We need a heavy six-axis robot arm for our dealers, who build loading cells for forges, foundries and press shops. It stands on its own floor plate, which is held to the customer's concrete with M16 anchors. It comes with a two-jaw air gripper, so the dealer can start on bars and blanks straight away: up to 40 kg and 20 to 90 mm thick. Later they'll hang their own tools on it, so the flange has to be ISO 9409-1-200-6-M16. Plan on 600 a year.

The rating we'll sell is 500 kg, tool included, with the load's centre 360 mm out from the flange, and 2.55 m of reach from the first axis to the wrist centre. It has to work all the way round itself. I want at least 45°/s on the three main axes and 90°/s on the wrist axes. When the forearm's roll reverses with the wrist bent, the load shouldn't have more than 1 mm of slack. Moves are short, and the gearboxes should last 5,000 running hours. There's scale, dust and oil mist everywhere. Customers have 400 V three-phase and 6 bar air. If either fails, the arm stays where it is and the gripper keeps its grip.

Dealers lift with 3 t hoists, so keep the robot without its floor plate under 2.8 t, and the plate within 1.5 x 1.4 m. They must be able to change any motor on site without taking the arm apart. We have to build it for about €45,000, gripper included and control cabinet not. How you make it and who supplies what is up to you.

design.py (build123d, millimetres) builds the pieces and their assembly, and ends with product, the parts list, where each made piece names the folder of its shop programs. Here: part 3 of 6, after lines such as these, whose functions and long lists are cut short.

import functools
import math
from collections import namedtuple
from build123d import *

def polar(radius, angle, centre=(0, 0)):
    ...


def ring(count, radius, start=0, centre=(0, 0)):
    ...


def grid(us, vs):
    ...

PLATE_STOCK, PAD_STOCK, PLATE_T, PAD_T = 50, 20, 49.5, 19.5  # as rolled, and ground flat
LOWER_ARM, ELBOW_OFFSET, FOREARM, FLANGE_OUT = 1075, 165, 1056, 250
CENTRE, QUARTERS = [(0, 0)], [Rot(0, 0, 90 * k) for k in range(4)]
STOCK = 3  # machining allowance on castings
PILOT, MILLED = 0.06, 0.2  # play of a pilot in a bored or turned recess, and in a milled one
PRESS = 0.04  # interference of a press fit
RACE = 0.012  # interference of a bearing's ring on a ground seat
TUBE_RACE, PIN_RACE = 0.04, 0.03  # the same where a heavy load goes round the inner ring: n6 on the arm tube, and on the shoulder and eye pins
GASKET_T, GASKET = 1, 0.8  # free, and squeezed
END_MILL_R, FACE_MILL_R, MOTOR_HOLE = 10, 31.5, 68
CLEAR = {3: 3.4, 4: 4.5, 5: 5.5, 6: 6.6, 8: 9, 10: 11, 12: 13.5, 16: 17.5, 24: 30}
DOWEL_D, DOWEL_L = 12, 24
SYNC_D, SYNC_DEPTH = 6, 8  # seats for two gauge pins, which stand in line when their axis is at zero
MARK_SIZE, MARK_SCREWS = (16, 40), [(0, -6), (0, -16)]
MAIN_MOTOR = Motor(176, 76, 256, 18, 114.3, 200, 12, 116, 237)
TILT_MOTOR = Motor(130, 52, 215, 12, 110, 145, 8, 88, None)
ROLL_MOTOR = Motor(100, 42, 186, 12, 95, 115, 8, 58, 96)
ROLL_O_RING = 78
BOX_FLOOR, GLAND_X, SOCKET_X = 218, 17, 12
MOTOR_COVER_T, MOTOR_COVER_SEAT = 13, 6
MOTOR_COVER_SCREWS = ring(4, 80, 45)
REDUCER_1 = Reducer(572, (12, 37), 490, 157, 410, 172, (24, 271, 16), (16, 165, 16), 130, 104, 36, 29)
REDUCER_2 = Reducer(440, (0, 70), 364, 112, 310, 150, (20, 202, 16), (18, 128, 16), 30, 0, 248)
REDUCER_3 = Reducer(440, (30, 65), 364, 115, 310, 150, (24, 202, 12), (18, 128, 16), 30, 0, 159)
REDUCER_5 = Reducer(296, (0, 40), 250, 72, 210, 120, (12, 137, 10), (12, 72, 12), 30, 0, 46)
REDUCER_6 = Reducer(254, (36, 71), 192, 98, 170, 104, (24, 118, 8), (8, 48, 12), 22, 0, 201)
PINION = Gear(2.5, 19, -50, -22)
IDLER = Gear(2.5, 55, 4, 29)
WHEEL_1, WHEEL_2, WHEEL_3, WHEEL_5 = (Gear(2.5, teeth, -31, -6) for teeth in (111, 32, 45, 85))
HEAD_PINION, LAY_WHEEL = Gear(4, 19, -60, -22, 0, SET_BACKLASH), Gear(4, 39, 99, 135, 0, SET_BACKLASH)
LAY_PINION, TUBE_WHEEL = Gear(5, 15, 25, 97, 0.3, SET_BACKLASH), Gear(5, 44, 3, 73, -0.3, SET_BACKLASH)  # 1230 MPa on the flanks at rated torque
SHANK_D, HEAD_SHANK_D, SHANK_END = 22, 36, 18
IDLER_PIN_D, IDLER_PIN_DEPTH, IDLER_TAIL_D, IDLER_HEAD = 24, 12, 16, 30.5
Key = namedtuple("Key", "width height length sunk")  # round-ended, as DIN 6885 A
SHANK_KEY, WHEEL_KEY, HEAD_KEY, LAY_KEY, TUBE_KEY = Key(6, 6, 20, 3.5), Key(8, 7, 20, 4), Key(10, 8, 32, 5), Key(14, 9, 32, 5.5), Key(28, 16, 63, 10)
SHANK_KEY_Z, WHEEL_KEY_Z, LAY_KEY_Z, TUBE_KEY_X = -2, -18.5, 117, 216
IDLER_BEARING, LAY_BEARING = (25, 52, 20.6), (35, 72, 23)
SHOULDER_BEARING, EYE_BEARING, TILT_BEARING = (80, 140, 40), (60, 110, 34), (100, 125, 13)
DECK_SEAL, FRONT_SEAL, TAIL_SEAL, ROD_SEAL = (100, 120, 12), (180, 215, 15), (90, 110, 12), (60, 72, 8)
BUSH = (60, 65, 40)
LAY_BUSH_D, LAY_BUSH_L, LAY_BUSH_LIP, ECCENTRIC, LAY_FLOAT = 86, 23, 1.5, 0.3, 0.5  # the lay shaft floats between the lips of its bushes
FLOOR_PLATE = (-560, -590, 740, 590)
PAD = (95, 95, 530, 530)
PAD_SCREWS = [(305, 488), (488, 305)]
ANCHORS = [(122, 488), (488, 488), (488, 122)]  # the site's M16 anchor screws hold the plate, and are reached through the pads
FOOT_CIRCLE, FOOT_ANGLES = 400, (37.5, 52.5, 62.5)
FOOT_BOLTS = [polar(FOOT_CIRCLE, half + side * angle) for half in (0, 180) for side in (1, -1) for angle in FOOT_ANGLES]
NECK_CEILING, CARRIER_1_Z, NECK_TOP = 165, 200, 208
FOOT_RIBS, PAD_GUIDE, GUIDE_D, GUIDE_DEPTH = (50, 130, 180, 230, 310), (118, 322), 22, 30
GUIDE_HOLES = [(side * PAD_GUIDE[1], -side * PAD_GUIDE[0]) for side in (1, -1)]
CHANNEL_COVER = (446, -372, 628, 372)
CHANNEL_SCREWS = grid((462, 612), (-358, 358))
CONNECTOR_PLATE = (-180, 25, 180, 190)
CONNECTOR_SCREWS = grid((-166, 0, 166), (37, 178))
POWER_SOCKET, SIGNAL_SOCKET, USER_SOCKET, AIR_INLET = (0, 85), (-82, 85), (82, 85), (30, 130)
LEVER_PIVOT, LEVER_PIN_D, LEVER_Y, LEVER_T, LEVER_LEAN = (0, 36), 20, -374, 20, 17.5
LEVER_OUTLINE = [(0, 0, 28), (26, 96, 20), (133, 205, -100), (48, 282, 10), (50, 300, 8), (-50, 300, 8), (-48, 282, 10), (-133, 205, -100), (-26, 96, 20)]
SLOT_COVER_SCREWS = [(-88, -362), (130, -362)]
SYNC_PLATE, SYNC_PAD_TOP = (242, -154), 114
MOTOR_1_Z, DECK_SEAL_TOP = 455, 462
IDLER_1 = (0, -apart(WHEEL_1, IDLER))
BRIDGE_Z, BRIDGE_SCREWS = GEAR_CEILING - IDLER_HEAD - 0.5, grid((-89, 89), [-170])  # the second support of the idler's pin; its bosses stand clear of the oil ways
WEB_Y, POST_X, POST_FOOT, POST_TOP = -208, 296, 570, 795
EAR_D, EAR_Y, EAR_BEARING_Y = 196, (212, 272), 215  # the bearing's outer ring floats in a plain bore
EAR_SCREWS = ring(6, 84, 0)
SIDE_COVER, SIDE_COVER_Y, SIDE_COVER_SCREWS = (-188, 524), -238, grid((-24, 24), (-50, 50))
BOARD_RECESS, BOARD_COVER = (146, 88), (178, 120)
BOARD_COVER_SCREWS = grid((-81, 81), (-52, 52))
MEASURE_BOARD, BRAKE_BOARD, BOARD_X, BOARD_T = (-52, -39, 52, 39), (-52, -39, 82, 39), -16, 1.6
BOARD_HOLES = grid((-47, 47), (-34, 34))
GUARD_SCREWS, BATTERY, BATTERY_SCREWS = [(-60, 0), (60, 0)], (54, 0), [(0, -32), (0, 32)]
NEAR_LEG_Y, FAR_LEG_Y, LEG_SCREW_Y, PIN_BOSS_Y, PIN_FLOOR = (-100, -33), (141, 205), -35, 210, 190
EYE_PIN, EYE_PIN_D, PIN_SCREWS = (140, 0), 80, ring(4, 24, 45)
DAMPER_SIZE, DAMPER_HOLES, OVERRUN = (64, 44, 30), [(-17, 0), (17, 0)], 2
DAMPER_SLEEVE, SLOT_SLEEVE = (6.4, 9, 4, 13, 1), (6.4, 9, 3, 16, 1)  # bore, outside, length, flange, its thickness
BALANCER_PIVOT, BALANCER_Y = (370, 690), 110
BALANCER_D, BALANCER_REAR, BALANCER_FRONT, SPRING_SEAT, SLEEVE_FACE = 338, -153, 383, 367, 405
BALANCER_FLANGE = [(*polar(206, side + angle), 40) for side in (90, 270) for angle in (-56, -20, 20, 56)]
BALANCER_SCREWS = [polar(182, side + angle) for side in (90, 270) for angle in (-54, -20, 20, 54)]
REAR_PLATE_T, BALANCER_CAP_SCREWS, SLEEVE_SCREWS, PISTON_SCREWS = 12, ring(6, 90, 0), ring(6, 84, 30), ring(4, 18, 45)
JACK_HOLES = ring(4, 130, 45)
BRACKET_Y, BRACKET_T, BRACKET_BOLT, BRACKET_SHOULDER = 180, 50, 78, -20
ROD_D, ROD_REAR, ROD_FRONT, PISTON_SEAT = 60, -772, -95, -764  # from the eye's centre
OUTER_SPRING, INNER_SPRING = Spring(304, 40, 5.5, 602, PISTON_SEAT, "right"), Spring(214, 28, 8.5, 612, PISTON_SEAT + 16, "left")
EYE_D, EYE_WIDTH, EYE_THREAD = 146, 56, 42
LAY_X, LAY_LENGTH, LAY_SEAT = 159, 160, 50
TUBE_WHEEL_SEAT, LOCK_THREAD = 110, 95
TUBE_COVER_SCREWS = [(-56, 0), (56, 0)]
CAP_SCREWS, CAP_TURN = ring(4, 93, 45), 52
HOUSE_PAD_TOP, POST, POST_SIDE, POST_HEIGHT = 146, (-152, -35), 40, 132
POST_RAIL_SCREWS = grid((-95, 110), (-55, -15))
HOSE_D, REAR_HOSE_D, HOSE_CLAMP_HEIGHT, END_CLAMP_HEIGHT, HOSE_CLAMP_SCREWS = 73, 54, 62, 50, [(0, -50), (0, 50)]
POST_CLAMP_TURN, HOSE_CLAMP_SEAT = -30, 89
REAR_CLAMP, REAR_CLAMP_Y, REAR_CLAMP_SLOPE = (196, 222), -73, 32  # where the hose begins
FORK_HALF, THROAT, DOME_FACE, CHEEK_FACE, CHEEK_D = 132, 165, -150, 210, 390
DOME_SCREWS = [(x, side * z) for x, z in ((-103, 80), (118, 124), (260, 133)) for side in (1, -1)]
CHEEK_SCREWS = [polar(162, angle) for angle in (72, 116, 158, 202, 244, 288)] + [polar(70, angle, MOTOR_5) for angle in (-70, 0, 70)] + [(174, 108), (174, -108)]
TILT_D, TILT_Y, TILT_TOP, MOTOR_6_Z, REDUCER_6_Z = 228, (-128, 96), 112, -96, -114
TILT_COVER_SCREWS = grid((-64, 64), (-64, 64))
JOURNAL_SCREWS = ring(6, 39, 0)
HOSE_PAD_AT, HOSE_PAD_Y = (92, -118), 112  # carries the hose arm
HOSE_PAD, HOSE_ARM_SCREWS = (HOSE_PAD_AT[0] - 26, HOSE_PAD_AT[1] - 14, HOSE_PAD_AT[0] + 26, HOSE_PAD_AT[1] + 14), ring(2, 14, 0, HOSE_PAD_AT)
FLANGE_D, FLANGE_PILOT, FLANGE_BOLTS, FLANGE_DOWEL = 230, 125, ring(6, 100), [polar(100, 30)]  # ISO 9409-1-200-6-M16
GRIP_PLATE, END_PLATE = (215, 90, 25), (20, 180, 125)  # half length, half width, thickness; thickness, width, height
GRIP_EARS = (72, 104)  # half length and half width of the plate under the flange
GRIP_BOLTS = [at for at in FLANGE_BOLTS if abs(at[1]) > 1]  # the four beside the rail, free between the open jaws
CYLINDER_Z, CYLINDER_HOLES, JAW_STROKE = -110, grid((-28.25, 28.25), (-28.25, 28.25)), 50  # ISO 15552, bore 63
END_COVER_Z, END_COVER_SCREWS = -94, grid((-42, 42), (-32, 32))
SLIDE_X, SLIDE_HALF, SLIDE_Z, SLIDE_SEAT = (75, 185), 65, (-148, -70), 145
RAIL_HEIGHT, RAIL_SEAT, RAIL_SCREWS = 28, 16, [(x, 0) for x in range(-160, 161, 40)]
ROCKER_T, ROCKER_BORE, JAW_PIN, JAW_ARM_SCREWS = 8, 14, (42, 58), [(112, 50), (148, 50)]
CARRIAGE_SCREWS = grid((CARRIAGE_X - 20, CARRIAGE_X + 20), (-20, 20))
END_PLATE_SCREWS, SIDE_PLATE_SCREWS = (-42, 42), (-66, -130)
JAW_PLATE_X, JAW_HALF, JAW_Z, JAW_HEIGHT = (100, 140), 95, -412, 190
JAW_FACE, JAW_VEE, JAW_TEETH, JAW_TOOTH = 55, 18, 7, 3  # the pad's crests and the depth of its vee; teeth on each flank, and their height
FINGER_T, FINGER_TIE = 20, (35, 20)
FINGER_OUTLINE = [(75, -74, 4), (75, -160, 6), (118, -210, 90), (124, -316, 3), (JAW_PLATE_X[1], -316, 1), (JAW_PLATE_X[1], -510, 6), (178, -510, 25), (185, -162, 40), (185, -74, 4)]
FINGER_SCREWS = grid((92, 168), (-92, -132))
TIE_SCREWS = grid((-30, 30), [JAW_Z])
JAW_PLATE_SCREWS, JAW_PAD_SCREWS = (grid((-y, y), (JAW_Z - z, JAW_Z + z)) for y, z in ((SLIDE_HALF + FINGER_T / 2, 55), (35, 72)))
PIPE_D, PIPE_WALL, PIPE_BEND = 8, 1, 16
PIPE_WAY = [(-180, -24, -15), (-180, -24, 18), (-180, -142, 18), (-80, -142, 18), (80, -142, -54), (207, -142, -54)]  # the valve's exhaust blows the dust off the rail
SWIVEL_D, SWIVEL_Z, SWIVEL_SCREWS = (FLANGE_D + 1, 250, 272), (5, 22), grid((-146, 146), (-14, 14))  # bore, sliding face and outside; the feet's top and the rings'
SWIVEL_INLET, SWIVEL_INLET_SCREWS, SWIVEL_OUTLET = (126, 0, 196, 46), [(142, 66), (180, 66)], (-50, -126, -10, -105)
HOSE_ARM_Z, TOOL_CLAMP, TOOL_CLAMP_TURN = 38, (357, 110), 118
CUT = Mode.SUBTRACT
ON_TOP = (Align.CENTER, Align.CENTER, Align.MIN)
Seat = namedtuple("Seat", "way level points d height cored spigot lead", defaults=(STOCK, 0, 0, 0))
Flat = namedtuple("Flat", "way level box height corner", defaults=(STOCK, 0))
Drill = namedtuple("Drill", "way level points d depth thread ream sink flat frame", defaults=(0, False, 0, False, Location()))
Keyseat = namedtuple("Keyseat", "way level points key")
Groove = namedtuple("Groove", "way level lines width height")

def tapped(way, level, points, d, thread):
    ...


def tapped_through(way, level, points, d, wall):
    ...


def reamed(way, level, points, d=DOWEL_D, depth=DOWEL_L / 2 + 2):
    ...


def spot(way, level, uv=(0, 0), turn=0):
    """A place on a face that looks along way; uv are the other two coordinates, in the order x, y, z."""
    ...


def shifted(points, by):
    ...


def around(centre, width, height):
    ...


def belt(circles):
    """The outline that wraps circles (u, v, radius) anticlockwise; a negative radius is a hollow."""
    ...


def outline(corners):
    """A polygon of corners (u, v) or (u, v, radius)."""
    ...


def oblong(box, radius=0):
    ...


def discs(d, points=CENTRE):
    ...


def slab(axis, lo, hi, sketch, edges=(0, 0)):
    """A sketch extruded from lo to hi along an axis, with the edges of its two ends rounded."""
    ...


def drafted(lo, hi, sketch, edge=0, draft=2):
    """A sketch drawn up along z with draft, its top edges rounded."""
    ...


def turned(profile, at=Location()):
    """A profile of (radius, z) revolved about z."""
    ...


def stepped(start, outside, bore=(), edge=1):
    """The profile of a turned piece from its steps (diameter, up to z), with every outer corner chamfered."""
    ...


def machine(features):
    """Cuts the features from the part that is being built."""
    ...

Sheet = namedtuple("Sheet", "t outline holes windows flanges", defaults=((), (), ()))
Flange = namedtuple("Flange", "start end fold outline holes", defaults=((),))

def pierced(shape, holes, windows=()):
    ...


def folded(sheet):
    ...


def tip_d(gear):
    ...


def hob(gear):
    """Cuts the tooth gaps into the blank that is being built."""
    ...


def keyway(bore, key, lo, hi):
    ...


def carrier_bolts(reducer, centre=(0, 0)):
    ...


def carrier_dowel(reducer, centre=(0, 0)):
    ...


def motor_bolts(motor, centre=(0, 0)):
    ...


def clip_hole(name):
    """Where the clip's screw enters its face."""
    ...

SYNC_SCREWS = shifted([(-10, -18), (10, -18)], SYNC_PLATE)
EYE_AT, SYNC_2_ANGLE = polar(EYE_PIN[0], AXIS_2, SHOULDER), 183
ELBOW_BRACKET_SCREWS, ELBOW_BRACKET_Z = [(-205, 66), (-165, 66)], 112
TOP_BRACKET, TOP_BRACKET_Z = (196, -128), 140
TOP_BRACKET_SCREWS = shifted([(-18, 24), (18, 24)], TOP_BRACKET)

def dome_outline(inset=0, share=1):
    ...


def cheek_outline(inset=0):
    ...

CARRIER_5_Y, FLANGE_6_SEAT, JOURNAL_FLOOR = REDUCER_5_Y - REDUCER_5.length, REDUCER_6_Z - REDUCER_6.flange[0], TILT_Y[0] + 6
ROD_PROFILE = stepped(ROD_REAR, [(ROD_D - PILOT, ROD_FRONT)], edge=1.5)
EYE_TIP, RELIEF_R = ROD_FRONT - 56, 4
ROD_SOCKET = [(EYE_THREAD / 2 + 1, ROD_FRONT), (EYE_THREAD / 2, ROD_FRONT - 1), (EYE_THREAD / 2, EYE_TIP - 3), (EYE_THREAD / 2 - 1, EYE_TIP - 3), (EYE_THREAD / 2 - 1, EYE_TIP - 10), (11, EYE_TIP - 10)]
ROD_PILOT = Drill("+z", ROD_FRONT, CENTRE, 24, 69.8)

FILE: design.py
ROD_CUTS = [
    tapped("-z", ROD_REAR, PISTON_SCREWS, 12, 26),
    *(Groove(way, side * 27.5, [((-26, z), (26, z)) for z in (-200, -186)], 20, 2.5) for way, side in (("+x", 1), ("-x", -1))),  # for a 55 mm spanner: the eye is tightened to 900 N m
]


def make_pull_rod():
    with BuildPart() as rod:
        add(turned(ROD_PROFILE))
        add(turned([*ROD_SOCKET, (11, ROD_FRONT)]), mode=CUT)
        machine([ROD_PILOT, *ROD_CUTS])
    return rod.part


EYE_SHANK = [(EYE_THREAD / 2 - 2, EYE_TIP), (EYE_THREAD / 2, EYE_TIP + 2), (EYE_THREAD / 2, ROD_FRONT - 2), (EYE_THREAD / 2 + 2, ROD_FRONT), (40, ROD_FRONT)]
EYE_RELIEF = (EYE_THREAD / 2 - 2 + RELIEF_R, ROD_FRONT - RELIEF_R)  # centre of the round undercut in which the thread runs out
ROD_EYE_CUTS = [
    Seat("+x", -EYE_BEARING[2] / 2, CENTRE, EYE_BEARING[1] - PRESS, (EYE_WIDTH + EYE_BEARING[2]) / 2, 98, lead=1),
    tapped_through("+z", EYE_D / 2, CENTRE, 6, 18),  # the nipple feeds the groove in the bearing's outer ring
]


@functools.cache
def rod_eye_casting():
    with BuildPart() as eye:
        add(slab("x", -EYE_WIDTH / 2, EYE_WIDTH / 2, belt([(0, 0, EYE_D / 2), (-26, -78, 8), (26, -78, 8)]), (8, 8)))
        add(turned([(0, EYE_TIP), (EYE_THREAD / 2 + STOCK, EYE_TIP), (EYE_THREAD / 2 + STOCK, ROD_FRONT - STOCK, 2), (EYE_WIDTH / 2, ROD_FRONT - STOCK), (EYE_WIDTH / 2, -88), (22, -76), (0, -76)]))
        add(slab("x", -40, 40, discs(EYE_BEARING[1] - 8)), mode=CUT)
    return eye.part


def make_rod_eye():
    with BuildPart() as eye:
        add(rod_eye_casting())
        add(turned([*EYE_SHANK, (40, EYE_TIP - 1)]), mode=CUT)
        with Locations((0, 0, EYE_RELIEF[1])):
            Torus(EYE_RELIEF[0], RELIEF_R, mode=CUT)
        machine(ROD_EYE_CUTS)
    return eye.part


BRACKET_FOOT = POST_X - BALANCER_PIVOT[0]
PIVOT_BRACKET_CUTS = [
    Flat("-x", BRACKET_FOOT, (-108, -8, 108, BRACKET_T + 8)),
    Seat("-z", 44, CENTRE, BUSH[1], 44, lead=1),
    Drill("-x", BRACKET_FOOT, grid((-BRACKET_BOLT, BRACKET_BOLT), [BRACKET_T / 2]), CLEAR[16], 56),
]


@functools.cache
def pivot_bracket_casting():
    half = [(BRACKET_FOOT - STOCK, 98), (BRACKET_SHOULDER, 98, 5), (BRACKET_SHOULDER, 63, 2), (66, 63, 62)]
    with BuildPart() as bracket:
        add(slab("z", 0, BRACKET_T, outline(half + [(u, -v, *r) for u, v, *r in half[::-1]]), (0, 4)))
    return bracket.part


def make_pivot_bracket():
    with BuildPart() as bracket:
        add(pivot_bracket_casting())
        machine(PIVOT_BRACKET_CUTS)
    return bracket.part

BALANCER_LENGTH = math.dist(EYE_AT, BALANCER_PIVOT)
SPRINGS = {"Balancer spring": OUTER_SPRING, "Inner spring": INNER_SPRING}


def fitted(size):
    return SPRING_SEAT - BALANCER_LENGTH - size.seat


def coil_spring(size):
    with BuildPart() as spring:
        Cylinder(size.outer / 2, fitted(size), align=ON_TOP)
        Hole(size.outer / 2 - size.wire)
    return spring.part


def make_balancer_spring():
    return coil_spring(OUTER_SPRING)


def make_inner_spring():
    return coil_spring(INNER_SPRING)


# ---- Small cast covers
BALANCER_CAP_CUTS = [Seat("-z", 0, CENTRE, 212, cored=130), Drill("-z", 0, BALANCER_CAP_SCREWS, CLEAR[6], 8)]
MOTOR_COVER_CUTS = [Flat("-z", 0, around((0, 0), 188, 188)), Drill("-z", 0, MOTOR_COVER_SCREWS, CLEAR[5], 8), Seat("+z", MOTOR_COVER_SEAT, MOTOR_COVER_SCREWS, 11, 1)]
TILT_COVER_CUTS = [Flat("-z", 0, around((0, 0), 168, 168)), Drill("-z", 0, TILT_COVER_SCREWS, CLEAR[6], 9)]


@functools.cache
def balancer_cap_casting():
    with BuildPart() as cap:
        add(turned([(74, -STOCK), (101, -STOCK), (100.5, 6, 2), (74, 6, 4), (42, 24, 6), (0, 24), (0, 18), (40, 18, 4)]))
    return cap.part


def make_balancer_cap():
    with BuildPart() as cap:
        add(balancer_cap_casting())
        machine(BALANCER_CAP_CUTS)
    return cap.part


def octagon(side, flat, radius=6):
    a, b = side / 2, flat / 2
    return outline([(u, v, radius) for u, v in ((a, -b), (a, b), (b, a), (-b, a), (-a, b), (-a, -b), (-b, -a), (b, -a))])


@functools.cache
def motor_cover_casting():
    with BuildPart() as cover:
        add(drafted(-STOCK, MOTOR_COVER_T, octagon(MAIN_MOTOR.side, MAIN_MOTOR.flat, 14), 5, 3))
        add(drafted(-5, 7, discs(140), 3, 5), mode=CUT)
        add([Pos(at) * turned([(0, 7), (10, 7), (11, 14), (0, 14)]) for at in ring(4, 84, 45)], mode=CUT)
    return cover.part


def make_motor_cover():
    with BuildPart() as cover:
        add(motor_cover_casting())
        machine(MOTOR_COVER_CUTS)
    return cover.part


@functools.cache
def tilt_cover_casting():
    with BuildPart() as cover:
        add(drafted(-STOCK, 7, oblong(around((0, 0), 156, 156), 16), 2, 3))
        add(drafted(0, 15, discs(146), 6, 8))
        add(drafted(-5, 9, discs(132), 3, 8), mode=CUT)
    return cover.part


def make_tilt_cover():
    with BuildPart() as cover:
        add(tilt_cover_casting())
        machine(TILT_COVER_CUTS)
    return cover.part


# ---- Gears, pins and flanges
SHANK_CUTS, HEAD_SHANK_CUTS = ([Keyseat("+x", d / 2 - key.sunk, [(0, SHANK_KEY_Z)], key)] for d, key in ((SHANK_D, SHANK_KEY), (HEAD_SHANK_D, HEAD_KEY)))


def pinion_profile(gear, shank):
    """The shank is chilled and shrunk in, so no force passes through the motor's bearings."""
    return stepped(gear.lo, [(tip_d(gear), gear.hi), (shank + PRESS, SHANK_END)])


def wheel_profile(gear, bore):
    """The wheels with most torque are shrunk on, twice as tight."""
    return stepped(gear.lo, [(tip_d(gear), gear.hi)], [(bore - PRESS * (2 if gear in (WHEEL_1, LAY_WHEEL) else 1), gear.hi)])


def shank_pinion(gear, shank, cuts):
    with BuildPart() as pinion:
        add(turned(pinion_profile(gear, shank)))
        hob(gear)
        machine(cuts)
    return pinion.part


def keyed_wheel(gear, profile, bore, key=WHEEL_KEY):
    with BuildPart() as wheel:
        add(turned(profile))
        keyway(bore, key, gear.lo - 5, gear.hi + 5)
        hob(gear)
    return wheel.part


def make_motor_pinion():
    return shank_pinion(PINION, SHANK_D, SHANK_CUTS)


def make_gearhead_pinion():
    return shank_pinion(HEAD_PINION, HEAD_SHANK_D, HEAD_SHANK_CUTS)


def make_centre_gear():
    return keyed_wheel(WHEEL_1, wheel_profile(WHEEL_1, REDUCER_1.shaft), REDUCER_1.shaft)


def make_shoulder_gear():
    return keyed_wheel(WHEEL_2, wheel_profile(WHEEL_2, REDUCER_2.shaft), REDUCER_2.shaft)


def make_elbow_gear():
    return keyed_wheel(WHEEL_3, wheel_profile(WHEEL_3, REDUCER_3.shaft), REDUCER_3.shaft)


def make_wrist_gear():
    return keyed_wheel(WHEEL_5, wheel_profile(WHEEL_5, REDUCER_5.shaft), REDUCER_5.shaft)


def make_lay_gear():
    return keyed_wheel(LAY_WHEEL, wheel_profile(LAY_WHEEL, LAY_SEAT), LAY_SEAT, LAY_KEY)


# The tube gear goes on hot, and the nut sets the taper bearings before it grips; the fit holds 7500 N m without the key
TUBE_GEAR_PROFILE = stepped(0, [(138, TUBE_WHEEL.lo), (tip_d(TUBE_WHEEL), TUBE_WHEEL.hi)], [(TUBE_WHEEL_SEAT - 2 * PRESS, TUBE_WHEEL.hi)])


def make_tube_gear():
    return keyed_wheel(TUBE_WHEEL, TUBE_GEAR_PROFILE, TUBE_WHEEL_SEAT, TUBE_KEY)


IDLER_TOP = IDLER.lo + IDLER_BEARING[2]
IDLER_PROFILE = stepped(IDLER.lo, [(tip_d(IDLER), IDLER.hi)], [(IDLER_BEARING[1] - 2 * RACE, IDLER_TOP), (46, IDLER.hi)])


def make_idler_gear():
    with BuildPart() as idler:
        add(turned(IDLER_PROFILE))
        hob(IDLER)
    return idler.part


LAY_PROFILE = stepped(0, [(LAY_BEARING[0] + 2 * RACE, LAY_BEARING[2]), (44, LAY_PINION.lo), (tip_d(LAY_PINION), LAY_PINION.hi), (60, LAY_WHEEL.lo), (LAY_SEAT, LAY_WHEEL.hi), (44, LAY_LENGTH - LAY_BEARING[2]), (LAY_BEARING[0] + 2 * RACE, LAY_LENGTH)])
LAY_CUTS = [Keyseat("+x", LAY_SEAT / 2 - LAY_KEY.sunk, [(0, LAY_KEY_Z)], LAY_KEY)]


def make_lay_shaft():
    with BuildPart() as shaft:
        add(turned(LAY_PROFILE))
        hob(LAY_PINION)
        machine(LAY_CUTS)
    return shaft.part


def lathe_piece(profile, cuts=()):
    with BuildPart() as piece:
        revolve(Plane.XZ * outline(profile), Axis.Z)
        if cuts:
            machine(cuts)
    return piece.part


def idler_pin_profile(*tail):
    """A taper leads from the pressed stub to the bearing's seat."""
    stub, seat = stepped(-IDLER_PIN_DEPTH, [(IDLER_PIN_D + PRESS, 1.5)]), stepped(1.5, [(IDLER_BEARING[0] + RACE, IDLER_TOP), (32, IDLER_HEAD), *tail])
    return stub[:3] + seat[1:-1] + stub[-1:]


IDLER_PIN_PROFILE, WRIST_PIN_PROFILE = idler_pin_profile((IDLER_TAIL_D - 0.02, IDLER_HEAD + 12)), idler_pin_profile()  # one ends in the bridge, the other is screwed down
WRIST_PIN_CUTS = [Drill("+z", IDLER_HEAD, CENTRE, CLEAR[10], IDLER_HEAD + IDLER_PIN_DEPTH + 1, sink=22.4)]
LAY_BUSH_BLANK = stepped(0, [(LAY_BUSH_D + 2 * PRESS, LAY_BUSH_L)], [(LAY_BEARING[1] - 8, LAY_BUSH_L)], 0.5)
LAY_BUSH_CUTS = [
    Seat("+z", LAY_BUSH_LIP, [(0, ECCENTRIC)], LAY_BEARING[1] + PILOT, LAY_BUSH_L - LAY_BUSH_LIP, LAY_BEARING[1] - 10, lead=0.5),  # closes to a sliding fit as the bush is pressed in
    Drill("+z", LAY_BUSH_L, [(0, -39.4)], 3, 3),  # marks the thick side
]
GUIDE_PIN_PROFILE = [*stepped(-GUIDE_DEPTH, [(GUIDE_D + PRESS, 2)])[:3], *grid([GUIDE_D / 2 - MILLED], (3, 60)), (6, 76), (0, 76), (0, -GUIDE_DEPTH)]  # relieved where the foot goes over it
LEVER_PIN_PROFILE = stepped(-70, [(LEVER_PIN_D + PRESS, -2)])
LEVER_PIN_CUTS = [tapped("+z", -2, CENTRE, 10, 16)]  # for a puller
CABLE_TUBE_PROFILE = stepped(NECK_CEILING + 5, [(DECK_SEAL[0] + PRESS, DECK_SEAL_TOP + 3)], [(90, DECK_SEAL_TOP + 3)], 1.5)
PIN_HEAD = EAR_BEARING_Y + SHOULDER_BEARING[2]
PIN_NOSE = stepped(PIN_FLOOR + 0.5, [(SHOULDER_BEARING[0] - PILOT / 2, PIN_BOSS_Y + 1)])  # slides into the arm, and ends short of the floor, so that the head clamps the bearing
PIN_SEAT = stepped(EAR_BEARING_Y - 1, [(SHOULDER_BEARING[0] + PIN_RACE, PIN_HEAD), (98, PIN_HEAD + 9)])
SHOULDER_PIN_PROFILE = PIN_NOSE[:3] + PIN_SEAT[1:-1] + PIN_NOSE[-1:]  # a taper under the spacer leads from the nose to the bearing's seat
SHOULDER_PIN_CUTS = [Drill("+z", PIN_HEAD + 9, PIN_SCREWS, CLEAR[12], 76)]
EAR_CAP_BLANK = stepped(PIN_HEAD + 5, [(SHOULDER_BEARING[1] - PILOT, EAR_Y[1]), (190, EAR_Y[1] + 12)])
EAR_CAP_CUTS = [Seat("-z", EAR_Y[1] + 6, CENTRE, 126, EAR_Y[1] + 1 - PIN_HEAD), Drill("-z", EAR_Y[1], EAR_SCREWS, CLEAR[8], 14)]
EYE_PIN_Y = FAR_LEG_Y[1] - 6
EYE_JOURNAL = EYE_PIN_Y - BALANCER_Y - EYE_BEARING[2] / 2
EYE_NUT, TUBE_NUT = (55, 75, 11), (LOCK_THREAD, 125, 17)
EYE_PIN_END = EYE_JOURNAL + EYE_BEARING[2] + 15
EYE_PIN_PROFILE = stepped(-6, [(86, 0), (EYE_PIN_D + 2 * PRESS, EYE_PIN_Y - FAR_LEG_Y[0]), (70, EYE_JOURNAL), (EYE_BEARING[0] + PIN_RACE, EYE_JOURNAL + EYE_BEARING[2] - 3), (EYE_NUT[0], EYE_PIN_END)])
EYE_PIN_CUTS = [tapped("-z", -6, CENTRE, 16, 30)]  # for a puller
JOURNAL_TOP = JOURNAL_FLOOR - DOME_FACE + 6
JOURNAL_PROFILE = stepped(0, [(TILT_BEARING[0] + RACE, JOURNAL_TOP - 6), (108, JOURNAL_TOP)], [(56, JOURNAL_TOP)], 1.5)
JOURNAL_CUTS = [Drill("+z", JOURNAL_TOP, JOURNAL_SCREWS, CLEAR[8], JOURNAL_TOP + 2, sink=18)]
FLANGE_BACK, FLANGE_WELL = -FLANGE_OUT - REDUCER_6_Z + REDUCER_6.length, -18
TOOL_FLANGE_PROFILE = stepped(FLANGE_BACK - 4, [(FLANGE_D, 0)], [(REDUCER_6.carrier_d + PILOT, FLANGE_BACK), (50, FLANGE_WELL), (FLANGE_PILOT, 0)])
TOOL_FLANGE_CUTS = [tapped_through("+z", 0, FLANGE_BOLTS, 16, 36), reamed("+z", 0, FLANGE_DOWEL), Drill("+z", FLANGE_WELL, carrier_bolts(REDUCER_6), CLEAR[12], 16), reamed("+z", FLANGE_WELL, carrier_dowel(REDUCER_6), depth=16)]
TOOL_FLANGE_CUTS += [reamed("+y", FLANGE_D / 2, [(0, -19)], SYNC_D, 5)]  # stands under the zero mark


def make_idler_pin():
    return lathe_piece(IDLER_PIN_PROFILE)


def make_wrist_idler_pin():
    return lathe_piece(WRIST_PIN_PROFILE, WRIST_PIN_CUTS)


def make_eccentric_bush():
    return lathe_piece(LAY_BUSH_BLANK, LAY_BUSH_CUTS)


def make_guide_pin():
    return lathe_piece(GUIDE_PIN_PROFILE)


def make_lever_pin():
    return lathe_piece(LEVER_PIN_PROFILE, LEVER_PIN_CUTS)


def make_cable_tube():
    return lathe_piece(CABLE_TUBE_PROFILE)


def make_shoulder_pin():
    return lathe_piece(SHOULDER_PIN_PROFILE, SHOULDER_PIN_CUTS)


def make_bearing_cap():
    return lathe_piece(EAR_CAP_BLANK, EAR_CAP_CUTS)


def make_eye_pin():
    return lathe_piece(EYE_PIN_PROFILE, EYE_PIN_CUTS)


def make_tilt_journal():
    return lathe_piece(JOURNAL_PROFILE, JOURNAL_CUTS)


def make_tool_flange():
    return lathe_piece(TOOL_FLANGE_PROFILE, TOOL_FLANGE_CUTS)


# ---- Plates, brackets and gaskets
def sheet_piece(sheet, cuts=()):
    with BuildPart() as piece:
        add(folded(sheet))
        if cuts:
            machine(cuts)
    return piece.part


FLOOR_SHEET = Sheet(PLATE_T, oblong(FLOOR_PLATE, 10))
FLOOR_CUTS = [
    tapped_through("+z", PLATE_T, FOOT_BOLTS, 24, PLATE_T),
    tapped("+z", PLATE_T, [at for u, v in PAD_SCREWS for at in grid((-u, u), (-v, v))], 12, 24),
    reamed("+z", PLATE_T, GUIDE_HOLES, GUIDE_D, PLATE_T + 2),
    Drill("+z", PLATE_T, [at for u, v in ANCHORS for at in grid((-u, u), (-v, v))], CLEAR[16], PLATE_T + 2),
]
PAD_SHEET = Sheet(PAD_T, oblong(PAD, 4), [(CLEAR[24], [polar(FOOT_CIRCLE, angle) for angle in (90 - FOOT_ANGLES[-1], *FOOT_ANGLES)]), (27, [*ANCHORS, PAD_GUIDE])])
PAD_CUTS = [Drill("+z", PAD_T, PAD_SCREWS, CLEAR[12], PAD_T + 2, sink=27)]
BRIDGE_SHEET = Sheet(12, belt([(*BRIDGE_SCREWS[0], 14), (*IDLER_1, 22), (*BRIDGE_SCREWS[1], 14)]), [(CLEAR[10] + 1, BRIDGE_SCREWS)])
BRIDGE_CUTS = [reamed("+z", BRIDGE_SHEET.t, [IDLER_1], IDLER_TAIL_D, BRIDGE_SHEET.t + 2)]
SIDE_COVER_SHEET = Sheet(2, oblong(around((0, 0), 64, 120), 6), [(CLEAR[5], SIDE_COVER_SCREWS)])
MARK_SHEET = Sheet(2, outline([(MARK_SIZE[0] / 2, 0), (-MARK_SIZE[0] / 2, 0), *((u, v - MARK_SIZE[1]) for u, v in ((-MARK_SIZE[0] / 2, 0), (-2, 0), (0, 4), (2, 0), (MARK_SIZE[0] / 2, 0)))]), [(CLEAR[4], MARK_SCREWS)])
CHANNEL_SHEET = Sheet(2, oblong(CHANNEL_COVER, 6), [(CLEAR[6], CHANNEL_SCREWS)])
SOCKET_SCREWS, ROUND_SOCKET_SCREWS = grid((-52, 52), (-16, 16)), grid((-14, 14), (-14, 14))
CONNECTOR_SHEET = Sheet(4, oblong(CONNECTOR_PLATE, 6), [(CLEAR[6], CONNECTOR_SCREWS), (29, [SIGNAL_SOCKET, USER_SOCKET])], [oblong(around(POWER_SOCKET, 84, 46), 3)])
CONNECTOR_HOLES = shifted(SOCKET_SCREWS, POWER_SOCKET) + shifted(ROUND_SOCKET_SCREWS, SIGNAL_SOCKET) + shifted(ROUND_SOCKET_SCREWS, USER_SOCKET)
CONNECTOR_CUTS = [tapped_through("+z", 4, CONNECTOR_HOLES, 4, 4), Drill("+z", 4, [AIR_INLET], 16.5, 6)]
LEVER_SHEET = Sheet(LEVER_T, belt(LEVER_OUTLINE))
LEVER_CUTS = [reamed("+z", LEVER_T, CENTRE, LEVER_PIN_D + 0.1, LEVER_T + 2)]
SLOT_SHEET = Sheet(3, oblong((-102, -398, 146, -326), 8), [(SLOT_SLEEVE[1] - 0.3, SLOT_COVER_SCREWS)], [oblong((-74, LEVER_Y - 0.5, 74, LEVER_Y + LEVER_T + 0.5))])
SYNC_SHEET = Sheet(3, oblong((-22, -30, 22, 0)), [(CLEAR[6], shifted(SYNC_SCREWS, (-SYNC_PLATE[0], -SYNC_PLATE[1])))], (), [Flange((22, 0), (-22, 0), 1, outline([(0, 0), (44, 0), (44, 14), (16, 118, 2), (10, 118), (8, 114), (6, 118), (0, 118, 2)]))])
BOARD_COVER_SHEET = Sheet(4, oblong(around((0, 0), *BOARD_COVER), 12), [(CLEAR[6], BOARD_COVER_SCREWS), (CLEAR[3], shifted(BOARD_HOLES, (BOARD_X, 0)))], [oblong(around((0, 0), 100, 22), 8)])
BOARD_COVER_CUTS = [tapped_through("+z", 4, GUARD_SCREWS, 4, 4)]
GUARD_SHEET = Sheet(2, belt([(-42, 0, 28), (42, 0, 28)]), [(CLEAR[4], GUARD_SCREWS)], BOARD_COVER_SHEET.windows)
TUBE_COVER_SHEET = Sheet(2, belt([(-35, 0, 34), (35, 0, 34)]), [(CLEAR[6], TUBE_COVER_SCREWS)])
ELBOW_SHEET = Sheet(6, outline([(-150, 52, 6), (-150, 84, 6), (-252, 125, 20), (-252, 356, 8), (-312, 356, 8), (-312, 110, 20), (-222, 52, 10)]), [(CLEAR[8], ELBOW_BRACKET_SCREWS)])
ELBOW_BRACKET_CUTS = [tapped_through("+z", 6, [clip_hole("elbow out"), clip_hole("elbow in")], 6, 6)]
TOP_SLOPE, TOP_PEAK = 25, (194, 248)
TOP_CORNERS = [(164, TOP_BRACKET_Z + 7.5), (230, TOP_BRACKET_Z + 7.5), *(polar(run, -TOP_SLOPE, TOP_PEAK) for run in (76, 0)), *(polar(run, 270 - TOP_SLOPE, TOP_PEAK) for run in (4, 86))]
FEED_SCREWS, FEED_D, FEED_ENDS, FEED_SEAT = [(-31, 0), (31, 0)], 32, (-118, 66), (41, 23)
TOP_SHEET = Sheet(3, outline(TOP_CORNERS[:4] + TOP_CORNERS[5:]), (), (), [
    Flange(*TOP_CORNERS[:2], -1, outline([(0, 0), (66, 0), (66, 32, 4), (0, 32, 4)]), [(CLEAR[6], [(x - 164, y - TOP_BRACKET[1] - 4.5) for x, y in TOP_BRACKET_SCREWS])]),
    Flange(*TOP_CORNERS[4:], -1, outline([(0, 0), (82, 0), (82, 46, 4), (0, 46, 4)]), [(FEED_D + 1, [FEED_SEAT]), (CLEAR[6], shifted(FEED_SCREWS, FEED_SEAT))]),
    Flange(*TOP_CORNERS[2:4], -1, outline([(0, 0), (76, 0), (76, 44, 4), (-105, 44, 4), (-105, 14, 4), (0, 14, 3)])),
])
FEED = Pos(TOP_CORNERS[4][0], TOP_BRACKET[1] + 4.5 + FEED_SEAT[1], TOP_CORNERS[4][1]) * Rot(0, TOP_SLOPE - 90, 0) * Pos(-FEED_SEAT[0], 0, 7.5)  # z runs forward along the cables
HOSE_FOOT_Z = HOUSE_PAD_TOP + 18
HOSE_BRACKET_HOLES = [polar(v, 90 - REAR_CLAMP_SLOPE, REAR_CLAMP) for _, v in HOSE_CLAMP_SCREWS]
HOSE_BRACKET_SHEET = Sheet(4, outline([(156, HOSE_FOOT_Z), (226, HOSE_FOOT_Z), *((*polar(66, angle - REAR_CLAMP_SLOPE, REAR_CLAMP), 6) for angle in (76, 104)), (156, HOSE_FOOT_Z + 20, 6)]), [(CLEAR[8], HOSE_BRACKET_HOLES)], (), [
    Flange((156, HOSE_FOOT_Z), (226, HOSE_FOOT_Z), -1, outline([(0, 0), (70, 0), (70, 66, 6), (-60, 66, 6), (-60, 4, 4), (0, 4, 2)]), [(CLEAR[8], [(x - 156, y - REAR_CLAMP_Y - 6) for x, y in POST_RAIL_SCREWS[2:]])]),
])
REAR_PLATE_SHEET = Sheet(REAR_PLATE_T, outline(BALANCER_FLANGE), [(CLEAR[12], BALANCER_SCREWS), (120, CENTRE)])
REAR_PLATE_CUTS = [tapped_through("+z", REAR_PLATE_T, holes, d, REAR_PLATE_T) for holes, d in ((BALANCER_CAP_SCREWS, 6), (JACK_HOLES, 12))]
POST_SCREWS = [(-10, -10), (10, 10)]
POST_RAIL_SHEET = Sheet(8, oblong((-176, POST[1] - 34, 150, POST[1] + 34), 4), [(CLEAR[8], POST_RAIL_SCREWS + shifted(POST_SCREWS, POST))])
POST_CUTS = [tapped("+z", POST_HEIGHT, POST_SCREWS, 8, 20), tapped("-z", 0, POST_SCREWS, 8, 20)]
SADDLE_SHEET = Sheet(12, oblong(around((0, 0), 88, 120), 4))
SADDLE_CUTS = [
    Drill("+z", SADDLE_SHEET.t, POST_SCREWS, CLEAR[8], SADDLE_SHEET.t + 2, sink=18),
    tapped_through("+z", SADDLE_SHEET.t, [polar(v, POST_CLAMP_TURN + 90) for _, v in HOSE_CLAMP_SCREWS], 8, SADDLE_SHEET.t),
]
CLAMP_PLATE_SIZE = (30, 120, 15)
CLAMP_PLATE_CUTS = [Drill("+z", CLAMP_PLATE_SIZE[2], HOSE_CLAMP_SCREWS, CLEAR[8], CLAMP_PLATE_SIZE[2] + 2)]
TOOL_CLAMP_HOLES = [polar(v, TOOL_CLAMP_TURN + 90, TOOL_CLAMP) for _, v in HOSE_CLAMP_SCREWS]
HOSE_ARM_BEND, HOSE_ARM_FOOT = grid(HOSE_PAD[2::-2], [HOSE_PAD_Y - 9]), HOSE_ARM_Z + 15 - FLANGE_OUT
HOSE_ARM_SHEET = Sheet(
    6, outline([*HOSE_ARM_BEND, (HOSE_PAD[0], 98), (120, 50, 20), (280, 50, 60), *((*polar(68, TOOL_CLAMP_TURN - 90 + angle, TOOL_CLAMP), 8) for angle in (-18, 18)), (296, HOSE_ARM_BEND[0][1], 60)]),
    [(CLEAR[8], TOOL_CLAMP_HOLES + SWIVEL_INLET_SCREWS)], (),
    [Flange(*HOSE_ARM_BEND, 1, outline([(0, 0), (52, 0), (52, HOSE_PAD[3] - HOSE_ARM_FOOT, 6), (0, HOSE_PAD[3] - HOSE_ARM_FOOT, 6)]), [(CLEAR[8], [(HOSE_PAD[2] - x, z - HOSE_ARM_FOOT) for x, z in HOSE_ARM_SCREWS])])],
)
FINGER_SHEET = Sheet(FINGER_T, outline(FINGER_OUTLINE))
FINGER_CUTS = [
    Drill("+z", FINGER_T, FINGER_SCREWS, CLEAR[10], FINGER_T + 2),
    tapped("-x", JAW_PLATE_X[1], [(z, FINGER_T / 2) for _, z in JAW_PLATE_SCREWS[:2]], 10, 23),
]
MOTOR_GASKET = Sheet(GASKET_T, octagon(MAIN_MOTOR.side, MAIN_MOTOR.flat, 14), [(CLEAR[5], MOTOR_COVER_SCREWS), (144, CENTRE)])
BOARD_GASKET = Sheet(GASKET_T, BOARD_COVER_SHEET.outline, [(CLEAR[6], BOARD_COVER_SCREWS)], [oblong(around((0, 0), *BOARD_RECESS), 8)])
DOME_GASKET = Sheet(GASKET_T, dome_outline(), [(CLEAR[6], DOME_SCREWS)], [dome_outline(22)])
TILT_GASKET = Sheet(GASKET_T, oblong(around((0, 0), 156, 156), 16), [(CLEAR[6], TILT_COVER_SCREWS), (138, CENTRE)])
CAP_GASKET = Sheet(GASKET_T, discs(204), [(CLEAR[6], CAP_SCREWS), (158, CENTRE)])
TUBE_GASKET = TUBE_COVER_SHEET._replace(t=GASKET_T, windows=[belt([(-20, 0, 24), (20, 0, 24)])])
MEMBRANE_SHEET = GUARD_SHEET._replace(t=GASKET_T, windows=())  # the buttons are pressed through it
CHEEK_GASKET = Sheet(GASKET_T, cheek_outline(), [(CLEAR[6], CHEEK_SCREWS)], [cheek_outline(22)])


def make_floor_plate():
    return sheet_piece(FLOOR_SHEET, FLOOR_CUTS)


def make_levelling_pad():
    return sheet_piece(PAD_SHEET, PAD_CUTS)


def make_channel_cover():
    return sheet_piece(CHANNEL_SHEET)


def make_connector_plate():
    return sheet_piece(CONNECTOR_SHEET, CONNECTOR_CUTS)


def make_stop_lever():
    return sheet_piece(LEVER_SHEET, LEVER_CUTS)


def make_slot_cover():
    return sheet_piece(SLOT_SHEET)


def make_sync_plate():
    return sheet_piece(SYNC_SHEET)


def make_damper():
    with BuildPart() as damper:
        add(drafted(0, DAMPER_SIZE[2], oblong(around((0, 0), *DAMPER_SIZE[:2]), 8), 2))
        _, hole, base, flange, _ = DAMPER_SLEEVE
        well = turned([(0, 0), (hole / 2, 0), (hole / 2, base), (flange / 2 + 0.5, base), (flange / 2 + 1.5, DAMPER_SIZE[2]), (0, DAMPER_SIZE[2])])
        add([Pos(at) * well for at in DAMPER_HOLES], mode=CUT)
    return damper.part


def make_board_cover():
    return sheet_piece(BOARD_COVER_SHEET, BOARD_COVER_CUTS)


def make_button_guard():
    return sheet_piece(GUARD_SHEET)


def make_tube_cover():
    return sheet_piece(TUBE_COVER_SHEET)


def make_elbow_bracket():
    return sheet_piece(ELBOW_SHEET, ELBOW_BRACKET_CUTS)


def make_top_bracket():
    return sheet_piece(TOP_SHEET)


def make_hose_bracket():
    return sheet_piece(HOSE_BRACKET_SHEET)


def make_idler_bridge():
    return sheet_piece(BRIDGE_SHEET, BRIDGE_CUTS)


def make_side_cover():
    return sheet_piece(SIDE_COVER_SHEET)


def make_sync_mark():
    return sheet_piece(MARK_SHEET)


def make_balancer_plate():
    return sheet_piece(REAR_PLATE_SHEET, REAR_PLATE_CUTS)


def make_post_rail():
    return sheet_piece(POST_RAIL_SHEET)


def make_post_saddle():
    return sheet_piece(SADDLE_SHEET, SADDLE_CUTS)


def make_hose_arm():
    return sheet_piece(HOSE_ARM_SHEET)


def make_finger():
    return sheet_piece(FINGER_SHEET, FINGER_CUTS)


def make_motor_gasket():
    return sheet_piece(MOTOR_GASKET)


def make_board_gasket():
    return sheet_piece(BOARD_GASKET)


def make_cheek_gasket():
    return sheet_piece(CHEEK_GASKET)


def make_dome_gasket():
    return sheet_piece(DOME_GASKET)


def make_tilt_gasket():
    return sheet_piece(TILT_GASKET)


def make_cap_gasket():
    return sheet_piece(CAP_GASKET)


def make_tube_gasket():
    return sheet_piece(TUBE_GASKET)


def make_button_membrane():
    return sheet_piece(MEMBRANE_SHEET)


def make_hose_post():
    with BuildPart() as post:
        Box(POST_SIDE, POST_SIDE, POST_HEIGHT, align=ON_TOP)
        machine(POST_CUTS)
    return post.part


def make_measurement_board():
    return sheet_piece(Sheet(BOARD_T, oblong(MEASURE_BOARD), [(3.2, BOARD_HOLES)]))


def make_brake_release_board():
    return sheet_piece(Sheet(BOARD_T, oblong(BRAKE_BOARD), [(3.2, BOARD_HOLES)]))


# ---- Gripper: one cylinder drives one jaw and, by a rocker, the other; 1500 N a jaw holds 40 kg of dry work threefold
END_PLATE_X = GRIP_PLATE[0] - END_PLATE[0]
END_PLATE_HOLES = grid([END_PLATE_X + END_PLATE[0] / 2], END_PLATE_SCREWS)
VALVE, VALVE_SCREWS, VALVE_INLET, CHECK_VALVE_L = (172, -13), [(-30, 0), (30, 0)], spot("-x", -42, (-8, 22)), 26
GRIP_BLOCK = ((-GRIP_PLATE[0], -GRIP_EARS[1], -GRIP_PLATE[2]), (GRIP_PLATE[0], GRIP_EARS[1], 5))

GRIP_PLATE_CUTS = [
    Seat("+z", 0, CENTRE, 370, 5, spigot=FLANGE_PILOT - MILLED, lead=1),
    Flat("+z", 0, (140, -114, 225, 114), 5),
    Flat("+z", 0, (-225, -114, -140, 114), 5),
    *(Flat("+z", -GRIP_PLATE[2] - 0.5, around((u * (GRIP_EARS[0] + 80), v * (GRIP_PLATE[1] + 18)), 160, 36), GRIP_PLATE[2] + 0.5, END_MILL_R) for u, v in grid((-1, 1), (-1, 1))),
    Drill("+z", 0, GRIP_BOLTS, CLEAR[16], GRIP_PLATE[2] + 1),
    reamed("+z", 0, [(u, -v) for u, v in FLANGE_DOWEL], DOWEL_D + PILOT),
    Drill("+z", 0, END_PLATE_HOLES + [(-x, y) for x, y in END_PLATE_HOLES], CLEAR[10], GRIP_PLATE[2] + 1),
    Drill("+z", 0, [PIPE_WAY[0][:2]], PIPE_D + 1, GRIP_PLATE[2] + 1),
    tapped("+z", 0, SWIVEL_SCREWS, 6, 13),
    tapped("-z", -GRIP_PLATE[2], RAIL_SCREWS, 8, 16.5),
    tapped("-y", -GRIP_PLATE[1], shifted(VALVE_SCREWS, VALVE), 5, 12),
]
END_PLATE_SEAT, END_PLATE_BORES = END_PLATE_X + 10, shifted(CYLINDER_HOLES, (0, CYLINDER_Z)) + shifted(END_COVER_SCREWS, (0, END_COVER_Z))  # one takes the cylinder, the other the cover
END_BLOCK = ((END_PLATE_X, -END_PLATE[1] / 2, -GRIP_PLATE[2] - END_PLATE[2]), (GRIP_PLATE[0], END_PLATE[1] / 2, -GRIP_PLATE[2]))
END_PLATE_CUTS = [
    Seat("-x", END_PLATE_SEAT, END_PLATE_BORES, 15, END_PLATE_SEAT - END_PLATE_X),
    Drill("-x", END_PLATE_SEAT, END_PLATE_BORES, CLEAR[8], 11),
    Drill("-x", END_PLATE_X, [(0, CYLINDER_Z)], 22, END_PLATE[0] + 1),
    tapped("+z", -GRIP_PLATE[2], END_PLATE_HOLES, 10, 23),
    *(tapped(way, side * GRIP_PLATE[1], grid([END_PLATE_HOLES[0][0]], SIDE_PLATE_SCREWS), 8, 20) for way, side in (("+y", 1), ("-y", -1))),
]
SLIDE_BLOCK = ((SLIDE_X[0], -SLIDE_HALF, SLIDE_Z[0]), (SLIDE_X[1], SLIDE_HALF, SLIDE_Z[1] + 2))
SLIDE_CUTS = [
    Flat("+z", SLIDE_Z[1], (SLIDE_X[0] - 8, -SLIDE_HALF - 8, SLIDE_X[1] + 8, SLIDE_HALF + 8), 2),
    Drill("+z", SLIDE_Z[1], CARRIAGE_SCREWS, CLEAR[8], SLIDE_Z[1] - SLIDE_Z[0] + 1),
    Seat("-x", SLIDE_SEAT, [(0, CYLINDER_Z)], 24, SLIDE_SEAT - SLIDE_X[0]),
    Drill("-x", SLIDE_SEAT, [(0, CYLINDER_Z)], CLEAR[12], SLIDE_X[1] - SLIDE_SEAT + 1),
    tapped("+z", SLIDE_Z[1], JAW_ARM_SCREWS, 10, 20),
    tapped("+y", SLIDE_HALF, FINGER_SCREWS, 10, 23),
    tapped("-y", -SLIDE_HALF, FINGER_SCREWS, 10, 23),
]
JAW_BLOCK = ((JAW_PLATE_X[0], -JAW_HALF, JAW_Z - JAW_HEIGHT / 2), (JAW_PLATE_X[1], JAW_HALF, JAW_Z + JAW_HEIGHT / 2))
JAW_PLATE_SEAT = JAW_PLATE_X[1] - 20
JAW_PLATE_CUTS = [
    Seat("-x", JAW_PLATE_SEAT, JAW_PLATE_SCREWS + TIE_SCREWS, 18, JAW_PLATE_SEAT - JAW_PLATE_X[0]),
    Drill("+x", JAW_PLATE_X[1], JAW_PLATE_SCREWS + TIE_SCREWS, CLEAR[10], 21),
    Drill("+x", JAW_PLATE_X[1], JAW_PAD_SCREWS, CLEAR[10], JAW_PLATE_X[1] - JAW_PLATE_X[0] + 1),
]
JAW_FLANK = [(JAW_FACE + JAW_VEE * (1 - (k + share) / JAW_TEETH) + JAW_TOOTH * root, JAW_HEIGHT / 2 * (k + share) / JAW_TEETH) for k in range(JAW_TEETH) for share, root in ((0.2, 1), (0.45, 1), (0.65, 0), (1, 0))]
JAW_SECTION = [(x, JAW_Z + side * z) for side in (1, -1) for x, z in [*JAW_FLANK, (JAW_PLATE_X[0], JAW_HEIGHT / 2)][::side]]
JAW_PAD_CUTS = [tapped("+x", JAW_PLATE_X[0], JAW_PAD_SCREWS, 10, 20)]
TIE_BOX = (JAW_PLATE_X[1], JAW_Z - FINGER_TIE[1] / 2, JAW_PLATE_X[1] + FINGER_TIE[0], JAW_Z + FINGER_TIE[1] / 2)
TIE_CUTS = [tapped("-x", JAW_PLATE_X[1], TIE_SCREWS, 10, 23)]
SIDE_PLATE_HOLES = grid((-END_PLATE_HOLES[0][0], END_PLATE_HOLES[0][0]), SIDE_PLATE_SCREWS)
SIDE_PLATE_SHEET = Sheet(  # the heads of the fingers' screws travel in its window and slots
    6, oblong((-GRIP_PLATE[0], -156, GRIP_PLATE[0], -48), 4), [(CLEAR[8], SIDE_PLATE_HOLES)],
    [oblong((-186, -144, -24, -68), 6), *(belt([(FINGER_SCREWS[0][0] - JAW_STROKE, z, 10), (FINGER_SCREWS[-1][0], z, 10)]) for _, z in FINGER_SCREWS[:2])],
)
END_COVER_SHEET = Sheet(20, oblong(around((0, 0), 108, 96), 6))
END_COVER_CUTS = [tapped_through("+z", END_COVER_SHEET.t, END_COVER_SCREWS, 8, END_COVER_SHEET.t)]
PIPE_BRACKET_X, PIPE_BRACKET_Z, PIPE_BRACKET_Y = 216, (-142, -34), -GRIP_PLATE[1] - SIDE_PLATE_SHEET.t
PIPE_NOTCH = shifted([(20, -8.5), (-8.5, -8.5, 8), (-8.5, 8.5, 8), (20, 8.5)], (PIPE_WAY[-1][2] - PIPE_BRACKET_Z[0], PIPE_BRACKET_Y - PIPE_WAY[-1][1] - 7.5))
PIPE_BRACKET_SHEET = Sheet(3, outline([(193, PIPE_BRACKET_Z[0], 4), *grid([PIPE_BRACKET_X], PIPE_BRACKET_Z), (193, PIPE_BRACKET_Z[1], 4)]), [(CLEAR[8], SIDE_PLATE_HOLES[2:])], (), [
    Flange(*grid([PIPE_BRACKET_X], PIPE_BRACKET_Z), 1, outline([(0, 0), (108, 0), *PIPE_NOTCH, (108, 56, 4), (60, 56, 10), (0, 30, 6)])),
])
ROCKER_REACH, ROCKER_Z = math.hypot(*JAW_PIN), SLIDE_Z[1] + ROCKER_T + 0.5
ROCKER_SLOT_W, ROCKER_SLOT_ENDS = DOWEL_D + 0.3, (JAW_PIN[1] - 1, ROCKER_REACH + 1)  # the hardened jaw pins slide on their milled flanks
ROCKER_SLOT = Key(ROCKER_SLOT_W, ROCKER_T + 1, ROCKER_SLOT_ENDS[1] - ROCKER_SLOT_ENDS[0] + ROCKER_SLOT_W, ROCKER_T + 0.5)
ROCKER_SHEET = Sheet(
    ROCKER_T, belt([(0, -ROCKER_REACH, 16), (0, 0, 19), (0, ROCKER_REACH, 16), (0, 0, 19)]), (),
    [belt([(0, side * reach, ROCKER_SLOT_W / 2 - 0.5) for reach in ROCKER_SLOT_ENDS]) for side in (-1, 1)],
)
ROCKER_CUTS = [
    reamed("+z", ROCKER_T, CENTRE, ROCKER_BORE, ROCKER_T + 2),
    *(Keyseat("+z", ROCKER_T - ROCKER_SLOT.sunk, [(0, side * sum(ROCKER_SLOT_ENDS) / 2)], ROCKER_SLOT) for side in (-1, 1)),
]
ROCKER_PIVOT_TOP = -ROCKER_Z - GRIP_PLATE[2] + 4
ROCKER_PIVOT_PROFILE = stepped(RAIL_SEAT, [(ROCKER_BORE - PILOT, ROCKER_PIVOT_TOP - 3.8), (24, ROCKER_PIVOT_TOP)], edge=0.5)
ROCKER_PIVOT_CUTS = [Drill("+z", ROCKER_PIVOT_TOP, CENTRE, CLEAR[8], 26)]
JAW_ARM_SHEET = Sheet(ROCKER_T, belt([(*JAW_PIN, 14), (*JAW_ARM_SCREWS[1], 15)]), [(CLEAR[10], JAW_ARM_SCREWS)])
JAW_ARM_CUTS = [reamed("+z", ROCKER_T, [JAW_PIN], DOWEL_D - PRESS / 2, ROCKER_T + 2)]  # P7


def make_rocker():
    return sheet_piece(ROCKER_SHEET, ROCKER_CUTS)


def make_rocker_pivot():
    return lathe_piece(ROCKER_PIVOT_PROFILE, ROCKER_PIVOT_CUTS)


def make_jaw_arm():
    return sheet_piece(JAW_ARM_SHEET, JAW_ARM_CUTS)


def milled_piece(block, cuts):
    low, high = (Vector(corner) for corner in block)
    with BuildPart() as piece:
        with Locations((low + high) / 2):
            Box(*(high - low))
        machine(cuts)
    return piece.part


def make_gripper_plate():
    return milled_piece(GRIP_BLOCK, GRIP_PLATE_CUTS)


def make_end_plate():
    return milled_piece(END_BLOCK, END_PLATE_CUTS)


def make_jaw_slide():
    return milled_piece(SLIDE_BLOCK, SLIDE_CUTS)


def make_jaw_plate():
    return milled_piece(JAW_BLOCK, JAW_PLATE_CUTS)


def sawn_piece(axis, lo, hi, section, cuts):
    with BuildPart() as piece:
        add(slab(axis, lo, hi, section))
        machine(cuts)
    return piece.part


def make_jaw_pad():
    return sawn_piece("y", -JAW_HALF, JAW_HALF, outline(JAW_SECTION), JAW_PAD_CUTS)


def make_finger_tie():
    return sawn_piece("y", 0.5 - SLIDE_HALF, SLIDE_HALF - 0.5, oblong(TIE_BOX), TIE_CUTS)


def make_clamp_plate():
    return sawn_piece("z", 0, CLAMP_PLATE_SIZE[2], oblong(around((0, 0), *CLAMP_PLATE_SIZE[:2])), CLAMP_PLATE_CUTS)


def make_side_plate():
    return sheet_piece(SIDE_PLATE_SHEET)


def make_end_cover():
    return sheet_piece(END_COVER_SHEET, END_COVER_CUTS)


def make_pipe_bracket():
    return sheet_piece(PIPE_BRACKET_SHEET)


def make_blow_pipe():
    with BuildPart() as pipe:
        with BuildLine() as way:
            FilletPolyline(*PIPE_WAY, radius=PIPE_BEND)
        with BuildSketch(Plane(PIPE_WAY[0])):
            Circle(PIPE_D / 2)
            Circle(PIPE_D / 2 - PIPE_WALL, mode=CUT)
        sweep(path=way.wire())
    return pipe.part


# ---- Bought units: servo motors. The flange face is z = 0, the shaft points to -z, the cables leave at -y, those of motor 5 at +z
SHAFT_D, TAIL_D, NOSE, MOTOR_WALL = 40, 25, PINION.hi, 8


def stations(motor):
    """Where front bearing, winding, rear bearing, brake and resolver begin and end."""
    inside = BOX_FLOOR if motor is MAIN_MOTOR else motor.length - 4
    return [round(share * inside) for share in (0.02, 0.09, 0.11, 0.67, 0.68, 0.74, 0.75, 0.88, 0.9, 1)]


def motor_housing(motor):
    z, half, room = stations(motor), motor.side / 2, motor.side / 2 - MOTOR_WALL
    seam = round(0.62 * z[-1])
    with BuildPart() as housing:
        add(slab("z", 0, motor.flange, oblong(around((0, 0), motor.side, motor.side), motor.side // 7)))
        add(slab("z", motor.flange, z[7], pierced(octagon(motor.side - 3, motor.flat + 28, 2), [(0.27 * motor.side, ring(4, motor.circle / 2 + 0.05 * motor.side, 45))])))
        add(slab("z", z[7], motor.length, octagon(motor.side, motor.flat, 10)))
        add(turned(stepped(-3.2, [(motor.spigot, 1)], edge=0.5)))
        bores = [(SHAFT_D + 1, z[0]), (62, z[2]), (2 * room, z[3]), (47, z[6]), (2 * room - 16, z[7]), (52, z[9]), (TAIL_D, motor.length)]  # the last lets an anvil back the shaft
        add(turned(stepped(-4, bores, edge=0)), mode=CUT)
        add(slab("z", 0, motor.flange, discs(CLEAR[motor.screw], motor_bolts(motor))), mode=CUT)
        if motor is not ROLL_MOTOR:
            add(turned(stepped(0, [(motor.spigot + 14, 2.4)], [(motor.spigot + 6, 2.4)], 0)), mode=CUT)
        else:
            add(turned(stepped(-4, [(ROLL_O_RING + 7, -1.6)], [(ROLL_O_RING - 1, -1.6)], 0)), mode=CUT)
        add(slab("z", seam, seam + 1.5, pierced(discs(2 * motor.side), [], [octagon(motor.side - 5, motor.flat + 27, 2)])), mode=CUT)  # seam of the brake's housing
        if motor is MAIN_MOTOR:
            add(slab("z", BOX_FLOOR, motor.length, octagon(156, 50)), mode=CUT)
            add(slab("z", BOX_FLOOR, motor.socket + 9, oblong((-34, 30, 34, 50), 2)))
            add(slab("y", -half - 3, -half + 1, pierced(oblong(around((0, motor.socket), 70, 34), 4), [(29, grid((-GLAND_X, GLAND_X), [motor.socket]))])))
            machine([tapped("+z", motor.length, MOTOR_COVER_SCREWS, 5, 10), Drill("-y", -half, grid((-GLAND_X, GLAND_X), [motor.socket]), 20, 14)])
        else:
            add(socket_face(motor) * slab("z", -11, 0, oblong(around((0, 0), 46, 18), 2)))
    return housing.part


def socket_face(motor):
    """Where a wrist motor has its two sockets, for power and for signals; both look toward the dome cover."""
    return spot("+z", motor.length + 8, (0, 42)) if motor is TILT_MOTOR else spot("-y", -motor.side / 2 - 8, (0, motor.socket))


def motor_stator(motor):
    z, room = stations(motor), motor.side - 2 * MOTOR_WALL
    return lathe_piece(stepped(z[2], [(room - 10, z[2] + 14), (room, z[3] - 14), (room - 10, z[3])], [(motor.rotor + 8, z[2] + 14), (motor.rotor + 1.6, z[3] - 14), (motor.rotor + 8, z[3])], 2))


def motor_rotor(motor):
    z = stations(motor)
    with BuildPart() as rotor:
        add(turned(stepped(NOSE, [(SHAFT_D - 0.04, z[2] + 14), (motor.rotor, z[3] - 14), (32, z[4]), (TAIL_D - 0.04, z[9] - 1)], [(SHANK_D, SHANK_END + 2), (0, z[9] - 1)], 0.5)))
        keyway(SHANK_D, SHANK_KEY, NOSE, SHANK_END)
    return rotor.part
